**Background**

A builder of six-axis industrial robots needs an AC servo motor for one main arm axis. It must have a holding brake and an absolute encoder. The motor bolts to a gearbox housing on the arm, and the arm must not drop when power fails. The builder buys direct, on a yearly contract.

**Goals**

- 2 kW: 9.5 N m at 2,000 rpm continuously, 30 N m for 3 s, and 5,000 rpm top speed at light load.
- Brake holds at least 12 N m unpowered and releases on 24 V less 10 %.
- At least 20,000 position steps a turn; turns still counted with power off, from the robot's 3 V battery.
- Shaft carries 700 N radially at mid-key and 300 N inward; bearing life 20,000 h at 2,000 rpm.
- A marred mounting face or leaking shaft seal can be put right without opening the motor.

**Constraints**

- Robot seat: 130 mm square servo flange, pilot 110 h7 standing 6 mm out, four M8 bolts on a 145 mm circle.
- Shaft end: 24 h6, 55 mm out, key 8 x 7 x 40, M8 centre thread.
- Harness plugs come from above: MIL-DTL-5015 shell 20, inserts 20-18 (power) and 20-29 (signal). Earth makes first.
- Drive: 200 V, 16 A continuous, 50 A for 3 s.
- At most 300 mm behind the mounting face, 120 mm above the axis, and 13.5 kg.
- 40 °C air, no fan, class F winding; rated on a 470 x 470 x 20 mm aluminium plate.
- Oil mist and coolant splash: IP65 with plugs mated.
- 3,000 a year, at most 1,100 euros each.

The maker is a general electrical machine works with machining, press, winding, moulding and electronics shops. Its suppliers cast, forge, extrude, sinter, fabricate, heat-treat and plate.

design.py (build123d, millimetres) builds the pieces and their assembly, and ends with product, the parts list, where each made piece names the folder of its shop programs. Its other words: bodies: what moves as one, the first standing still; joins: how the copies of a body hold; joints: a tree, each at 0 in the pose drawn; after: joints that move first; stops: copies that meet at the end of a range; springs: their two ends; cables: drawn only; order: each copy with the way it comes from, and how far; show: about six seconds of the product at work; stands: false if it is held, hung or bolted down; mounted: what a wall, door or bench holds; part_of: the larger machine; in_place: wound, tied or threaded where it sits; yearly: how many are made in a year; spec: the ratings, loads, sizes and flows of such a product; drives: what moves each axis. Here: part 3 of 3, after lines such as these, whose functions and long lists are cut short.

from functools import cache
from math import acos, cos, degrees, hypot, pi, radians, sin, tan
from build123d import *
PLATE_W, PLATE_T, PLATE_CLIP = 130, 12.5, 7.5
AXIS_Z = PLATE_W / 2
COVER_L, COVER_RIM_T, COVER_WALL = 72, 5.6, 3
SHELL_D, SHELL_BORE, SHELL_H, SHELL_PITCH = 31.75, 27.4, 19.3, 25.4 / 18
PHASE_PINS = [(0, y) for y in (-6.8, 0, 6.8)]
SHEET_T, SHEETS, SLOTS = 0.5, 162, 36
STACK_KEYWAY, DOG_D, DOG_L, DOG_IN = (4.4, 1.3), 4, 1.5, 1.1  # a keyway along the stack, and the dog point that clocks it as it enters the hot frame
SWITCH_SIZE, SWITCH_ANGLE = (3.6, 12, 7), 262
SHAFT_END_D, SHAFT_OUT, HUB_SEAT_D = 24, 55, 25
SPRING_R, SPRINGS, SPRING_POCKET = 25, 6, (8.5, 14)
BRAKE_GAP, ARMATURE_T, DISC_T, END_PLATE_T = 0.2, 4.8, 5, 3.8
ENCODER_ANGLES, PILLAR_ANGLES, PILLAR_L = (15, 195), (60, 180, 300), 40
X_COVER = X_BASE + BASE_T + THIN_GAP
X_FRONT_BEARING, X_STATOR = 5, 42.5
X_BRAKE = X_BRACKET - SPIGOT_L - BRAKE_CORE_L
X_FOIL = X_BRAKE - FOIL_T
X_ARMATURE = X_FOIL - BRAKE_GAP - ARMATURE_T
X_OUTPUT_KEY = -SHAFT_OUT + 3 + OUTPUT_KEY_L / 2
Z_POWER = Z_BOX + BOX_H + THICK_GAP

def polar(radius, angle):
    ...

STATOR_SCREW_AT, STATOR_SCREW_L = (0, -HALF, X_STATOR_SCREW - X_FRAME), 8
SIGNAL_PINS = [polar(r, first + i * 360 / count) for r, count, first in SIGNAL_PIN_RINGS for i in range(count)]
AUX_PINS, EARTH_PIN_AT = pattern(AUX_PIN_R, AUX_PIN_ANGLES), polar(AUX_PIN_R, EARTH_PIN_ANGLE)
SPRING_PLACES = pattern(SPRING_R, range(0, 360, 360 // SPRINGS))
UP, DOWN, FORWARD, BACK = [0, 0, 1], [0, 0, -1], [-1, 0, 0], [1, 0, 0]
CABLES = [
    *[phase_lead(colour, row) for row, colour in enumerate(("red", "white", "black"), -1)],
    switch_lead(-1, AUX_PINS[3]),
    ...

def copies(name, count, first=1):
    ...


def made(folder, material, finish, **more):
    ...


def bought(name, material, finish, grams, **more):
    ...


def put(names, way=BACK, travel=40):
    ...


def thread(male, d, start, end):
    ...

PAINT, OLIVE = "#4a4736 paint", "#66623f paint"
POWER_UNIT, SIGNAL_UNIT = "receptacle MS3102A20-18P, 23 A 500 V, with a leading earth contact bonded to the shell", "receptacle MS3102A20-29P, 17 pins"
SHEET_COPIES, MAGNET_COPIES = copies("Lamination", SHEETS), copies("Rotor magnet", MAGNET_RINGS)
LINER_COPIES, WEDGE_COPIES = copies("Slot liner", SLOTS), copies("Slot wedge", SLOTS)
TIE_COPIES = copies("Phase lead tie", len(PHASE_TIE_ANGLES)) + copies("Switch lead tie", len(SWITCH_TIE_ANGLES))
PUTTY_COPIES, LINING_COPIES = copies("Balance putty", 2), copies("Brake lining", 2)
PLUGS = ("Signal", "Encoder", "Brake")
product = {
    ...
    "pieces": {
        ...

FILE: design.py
        "Phase pin": bought(POWER_UNIT, "brass C360", "gold", 1),
        "Auxiliary pin": bought(POWER_UNIT, "brass C360", "gold", 0.4),
        "Earth pin": bought(POWER_UNIT, "brass C360", "gold", 0.6),
        "Earth clip": bought(POWER_UNIT, "phosphor bronze", "tin", 0.2),
        "Signal receptacle": bought(SIGNAL_UNIT, "aluminium 6061-T6", OLIVE, 16),
        "Signal insert": bought(SIGNAL_UNIT, "bakelite", "black plastic", 7),
        "Signal pin": bought(SIGNAL_UNIT, "brass C360", "gold", 0.4),
        "Lead sleeve": bought("sleeve grommet 16 x 13", "rubber NBR", "black rubber", 1),
        "Earth terminal": bought("crimp ring terminal M4, 2.5 mm2", "copper", "tin", 0.6),
        "Earth washer": bought("serrated lock washer DIN 6798 A 4.3", "spring steel", "zinc steel", 0.14),
        "Base gasket": made("base_gasket", "rubber NBR", "black rubber"),
        "Cover gasket": made("cover_gasket", "rubber NBR", "black rubber"),
        "Box gasket": made("box_gasket", "rubber NBR", "black rubber"),
        "Receptacle gasket": made("receptacle_gasket", "rubber NBR", "#4a4736 rubber"),
        "Dowel": {"bought": "ISO2338 4x10"},
        # All screws but the serrated ones go in with thread-locking adhesive, which is not drawn
        "Bracket screw": {"bought": "ISO4762 M6x25", "finish": PAINT},
        "Flange screw": {"bought": "ISO4762 M6x25"},
        "Stator screw": bought("dog point set screw ISO 4028 M6 x 8, coated with thread sealant", "steel", "blackened steel", 1.1, threads=[thread(True, 6, 0, DOG_L - STATOR_SCREW_L)]),
        "Plate screw": {"bought": "ISO4762 M5x14", "finish": "blackened steel"},
        "Retainer screw": {"bought": "ISO7380 M4x12"},
        "End plate screw": {"bought": "ISO7380 M4x20"},
        "Brake screw": {"bought": "ISO4762 M4x12"},
        "Base screw": {"bought": "ISO4762 M4x20"},
        "Centre screw": {"bought": "ISO4762 M4x40"},
        "Encoder screw": {"bought": "ISO4762 M3x8"},
        "Board screw": {"bought": "ISO7045 M3x8"},
        "Cover screw": {"bought": "ISO4762 M4x12", "finish": PAINT},
        "Box screw": bought("socket cap screw M3 x 10, serrated under the head", "steel", "zinc steel", 0.9, threads=[thread(True, 3, 0, -10)]),
        "Earth screw": bought("socket cap screw M4 x 8, serrated under the head", "steel", "zinc steel", 1.8, threads=[thread(True, 4, 0, -8)]),
        "Receptacle screw": bought("sealing pan head screw M3 x 8, O-ring under the head", "stainless steel 304", OLIVE, 0.8, threads=[thread(True, 3, 0, -8)]),
    },
    "bodies": {
        "stator": ["Frame-1"],
        "rotor": ["Shaft-1", "Rotor core-1", *MAGNET_COPIES, "Magnet band-1", *PUTTY_COPIES, "Output key-1", "Hub key-1", "Front bearing inner ring-1", "Bearing circlip-1",
                  "Rear bearing inner ring-1", "Brake hub-1", "Hub circlip-1", "Friction disc-1", *LINING_COPIES, "Encoder shaft-1", "Centre screw-1"],
        "armature": ["Armature-1"],
    },
    "joins": [
        *[[a, b, "weld"] for a, b in zip(SHEET_COPIES, SHEET_COPIES[1:])],  # laser seams in the notches
        [SHEET_COPIES[-1], "Frame-1", "press"],  # the frame is shrunk on all sheets under its two lands
        [SHEET_COPIES[SHEETS // 2], "Frame-1", "glue"],  # and bonded to all sheets between them
        *[[strip, "Stator winding-1", "glue"] for strip in LINER_COPIES + WEDGE_COPIES],  # impregnating varnish
        *[[liner, SHEET_COPIES[0], "glue"] for liner in LINER_COPIES],  # the varnish bonds them to all sheets
        ["Thermal switch-1", "Stator winding-1", "glue"],
        *[[tie, "Stator winding-1", "tie"] for tie in TIE_COPIES],
        ["Rotor core-1", "Shaft-1", "press"],
        *[[copy, "Rotor core-1", "glue"] for copy in MAGNET_COPIES + PUTTY_COPIES],
        *[["Magnet band-1", copy, "glue"] for copy in MAGNET_COPIES],
        *[[copy, "Friction disc-1", "glue"] for copy in LINING_COPIES],
        ["Bearing sleeve-1", "Rear bracket-1", "press"],
        ["Brake grommet-1", "Encoder base-1", "press"],
        ["Output key-1", "Shaft-1", "press"],
        ["Hub key-1", "Shaft-1", "press"],
        ["Front bearing inner ring-1", "Shaft-1", "press"],
        ["Rear bearing inner ring-1", "Shaft-1", "press"],
        ["Lip seal-1", "Front bracket-1", "press"],
        ["Lead sleeve-1", "Frame-1", "press"],
        ["Dowel-1", "Front bracket-1", "press"],
        ["Dowel-2", "Rear bracket-1", "press"],
        ["Dowel-3", "Rear bracket-1", "press"],
        ["Coil bush-1", "Brake core-1", "press"],
        ["Coil potting-1", "Brake core-1", "glue"],
        ["Brake coil-1", "Coil potting-1", "glue"],
        *[[f"{name} socket-1", "Encoder board-1", "solder"] for name in PLUGS],
        *[[f"{name} plug-1", f"{name} socket-1", "press"] for name in PLUGS],  # held by the grip of their contacts and a friction lock
        ["Rating plate-1", "Frame-1", "glue"],
        ["Barcode label-1", "Frame-1", "glue"],
    ],
    "joints": [
        {"name": "brake", "type": "slide", "on": "stator", "moves": "armature", "at": [X_ARMATURE, 0, AXIS_Z], "axis": BACK, "range": [0, BRAKE_GAP]},
        {"name": "shaft", "type": "hinge", "on": "stator", "moves": "rotor", "at": [X_FRONT_BEARING, 0, AXIS_Z], "axis": BACK, "after": {"brake": BRAKE_GAP}},
    ],
    "stops": [
        {"joint": "brake", "at": 0, "between": ["Armature-1", LINING_COPIES[1]]},
        {"joint": "brake", "at": BRAKE_GAP, "between": ["Armature-1", "Brake foil-1"]},
    ],
    "springs": [{"copy": f"Brake spring-{i}", "from": ["armature", [X_FOIL - BRAKE_GAP, y, AXIS_Z + z]], "to": ["stator", [X_BRAKE + SPRING_POCKET[1], y, AXIS_Z + z]]}
                for i, (y, z) in enumerate(SPRING_PLACES, 1)],
    "drives": [
        {"joint": "shaft", "by": ["Stator winding-1", "Rotor core-1"], "rated": 9.5, "peak": 30, "speed": 5000 * 6, "brake": True},
    ],
    "cables": CABLES,
    "order": [
        put("Shaft-1"),
        put("Rotor core-1", FORWARD, 190),
        *[put(copy, FORWARD, 190) for copy in reversed(MAGNET_COPIES)],
        {"put": ["Magnet band-1"], "in_place": "wound"},
        put("Hub key-1", UP, 20),
        put("Brake hub-1", BACK, 60),
        put("Hub circlip-1", BACK, 40),
        put(PUTTY_COPIES[0], FORWARD, 20),  # on the balancing machine; then the rotor is magnetised
        put(PUTTY_COPIES[1], BACK, 10),
        {"group": "disc", "steps": [put("Friction disc-1"), put(LINING_COPIES[0], FORWARD, 10), put(LINING_COPIES[1], BACK, 10)]},
        {"group": "brake", "steps": [
            put("Brake core-1"),
            put("Brake coil-1", FORWARD, 20),
            put("Coil bush-1", BACK, 15),
            {"put": ["Coil potting-1"], "in_place": "poured"},
            put("Brake foil-1", FORWARD, 20),
            put(copies("Brake spring", SPRINGS), FORWARD, 20),
            put(copies("Brake spacer", 3), FORWARD, 20),
            put("Armature-1", FORWARD, 20),
            put("@disc", FORWARD, 20),  # centred on a mandrel until the springs clamp it
            put("End plate-1", FORWARD, 20),
            put(copies("End plate screw", 3), FORWARD, 30),
        ]},

        {"group": "rear end", "steps": [
            put("Rear bracket-1"),
            put("Bearing sleeve-1", FORWARD, 25),
            put("@brake", FORWARD, 20),
            put(copies("Brake screw", 3), BACK, 30),
            put(copies("Dowel", 2, 2), BACK, 20),
            put("O-ring-2", FORWARD, 50),
            put(["Rear bearing inner ring-1", "Rear bearing outer ring-1"], BACK, 30),
        ]},
        put("@rear end", BACK, 70),  # in the open; the bearing centres the shaft 15 mm before the teeth meet, and the shaft is turned until they enter
        {"group": "wound stator", "steps": [
            *[put(sheet, BACK, 5) for sheet in SHEET_COPIES],
            put(LINER_COPIES, BACK, 100),
            put(WEDGE_COPIES, BACK, 100),  # drawn in together with the coils
            {"put": ["Stator winding-1"], "in_place": "wound"},
            put("Thermal switch-1", [0, *polar(1, SWITCH_ANGLE)], 20),
        ]},
        {"group": "wired frame", "steps": [
            put("Frame-1"),
            put("Stator screw-1", DOWN, 15),
            put("@wound stator", FORWARD, 120),  # into the hot frame, with the epoxy spread in its bed
            put("Lead sleeve-1", UP, 20),
            put("Box gasket-1", UP, 20),
            put("Power box-1", UP, 20),
            put(copies("Box screw", 4), UP, 35),
            put("Earth washer-1", UP, 30),
            put("Earth terminal-1", UP, 30),
            put("Earth screw-1", UP, 40),
            put("Receptacle gasket-1", UP, 20),
            put(["Power receptacle-1", "Power insert-1", "Earth pin-1", "Earth clip-1", *copies("Phase pin", len(PHASE_PINS)), *copies("Auxiliary pin", len(AUX_PINS))], UP, 35),
            put(copies("Receptacle screw", 4), UP, 30),
            {"put": TIE_COPIES, "in_place": "tied"},  # through the frame's open end, where the lay of the leads is inspected
        ]},
        put("@wired frame", FORWARD, 240),  # on a slide, with the shaft held between centres against the magnets' pull
        put(copies("Bracket screw", 4), BACK, 40),
        {"group": "front end", "steps": [
            put("Front bracket-1"),
            put(["Front bearing inner ring-1", "Front bearing outer ring-1"], BACK, 30),
            put("Bearing retainer-1", BACK, 20),
            put(copies("Retainer screw", 4), BACK, 30),
            put("Dowel-1", BACK, 20),
            put("O-ring-1", BACK, 20),
        ]},
        put("@front end", FORWARD, 100),  # over a guide rod in the shaft's M8 hole; the inner ring is pressed on through the seal's bore
        put(copies("Flange screw", 4), FORWARD, 45),
        put("Bearing circlip-1", FORWARD, 70),
        put("Shim-1", BACK, 20),
        put("Wave washer-1", BACK, 20),
        put("Base gasket-1", BACK, 20),
        put("Encoder base-1", BACK, 20),
        put(copies("Base screw", 3), BACK, 30),
        put("Brake grommet-1", BACK, 25),
        put(["Encoder case-1", "Encoder coupling-1", "Encoder shaft-1"], BACK, 30),
        put("Centre screw-1", BACK, 60),  # tightened for good through the bore of the board, once the encoder is aligned with the poles
        put(copies("Encoder screw", len(ENCODER_ANGLES)), BACK, 45),
        put(copies("Board pillar", 3), BACK, 50),
        {"group": "board", "steps": [put("Encoder board-1"), put([f"{name} socket-1" for name in PLUGS], BACK, 10)]},
        put("@board", BACK, 20),
        put(copies("Board screw", 3), BACK, 20),
        put(["Encoder plug-1", "Brake plug-1"], BACK, 10),
        put("Cover gasket-1", BACK, 60),
        {"group": "cover", "steps": [
            put("Encoder cover-1"),
            put("Receptacle gasket-2", UP, 20),
            put(["Signal receptacle-1", "Signal insert-1", *copies("Signal pin", len(SIGNAL_PINS))], UP, 20),
            put(copies("Receptacle screw", 4, 5), UP, 30),
        ]},
        put("Signal plug-1", BACK, 10),  # on its leads, while the cover is held back
        put("@cover", BACK, 70),
        put(copies("Cover screw", 4), BACK, 90),
        put("Lip seal-1", FORWARD, 60),
        put("Mounting plate-1", FORWARD, 75),
        put(copies("Plate screw", 4), FORWARD, 30),
        put("Output key-1", UP, 20),
        put(["Rating plate-1", "Barcode label-1"], UP, 10),
    ],
    "show": [
        {"move": {"brake": BRAKE_GAP}, "seconds": 0.4},
        {"move": {"shaft": 1080}, "seconds": 2.2},
        {"move": {"shaft": 270}, "seconds": 1.8},
        {"move": {"shaft": 360}, "seconds": 0.8},
        {"move": {"brake": 0}, "seconds": 0.6},
    ],
    "stands": False,
    "mounted": ["Mounting plate-1"],
    "part_of": "industrial robot",
    "spec": {
        "grams": 12000,
        "volts": 200,
        "watts": 2000,
        "size": [X_COVER + COVER_L + SHAFT_OUT, PLATE_W, AXIS_Z + Z_POWER + SHELL_H],
        "mates": [["Front bracket-1", "PCD 145"]],
        "loads": [
            {"joint": "shaft", "newton_metres": 30},
            {"on": "Shaft-1", "newtons": 700, "way": DOWN, "at": [X_OUTPUT_KEY, 0, AXIS_Z]},
            {"on": "Shaft-1", "newtons": 300, "way": BACK, "at": [-SHAFT_OUT, 0, AXIS_Z]},
        ],
    },
}
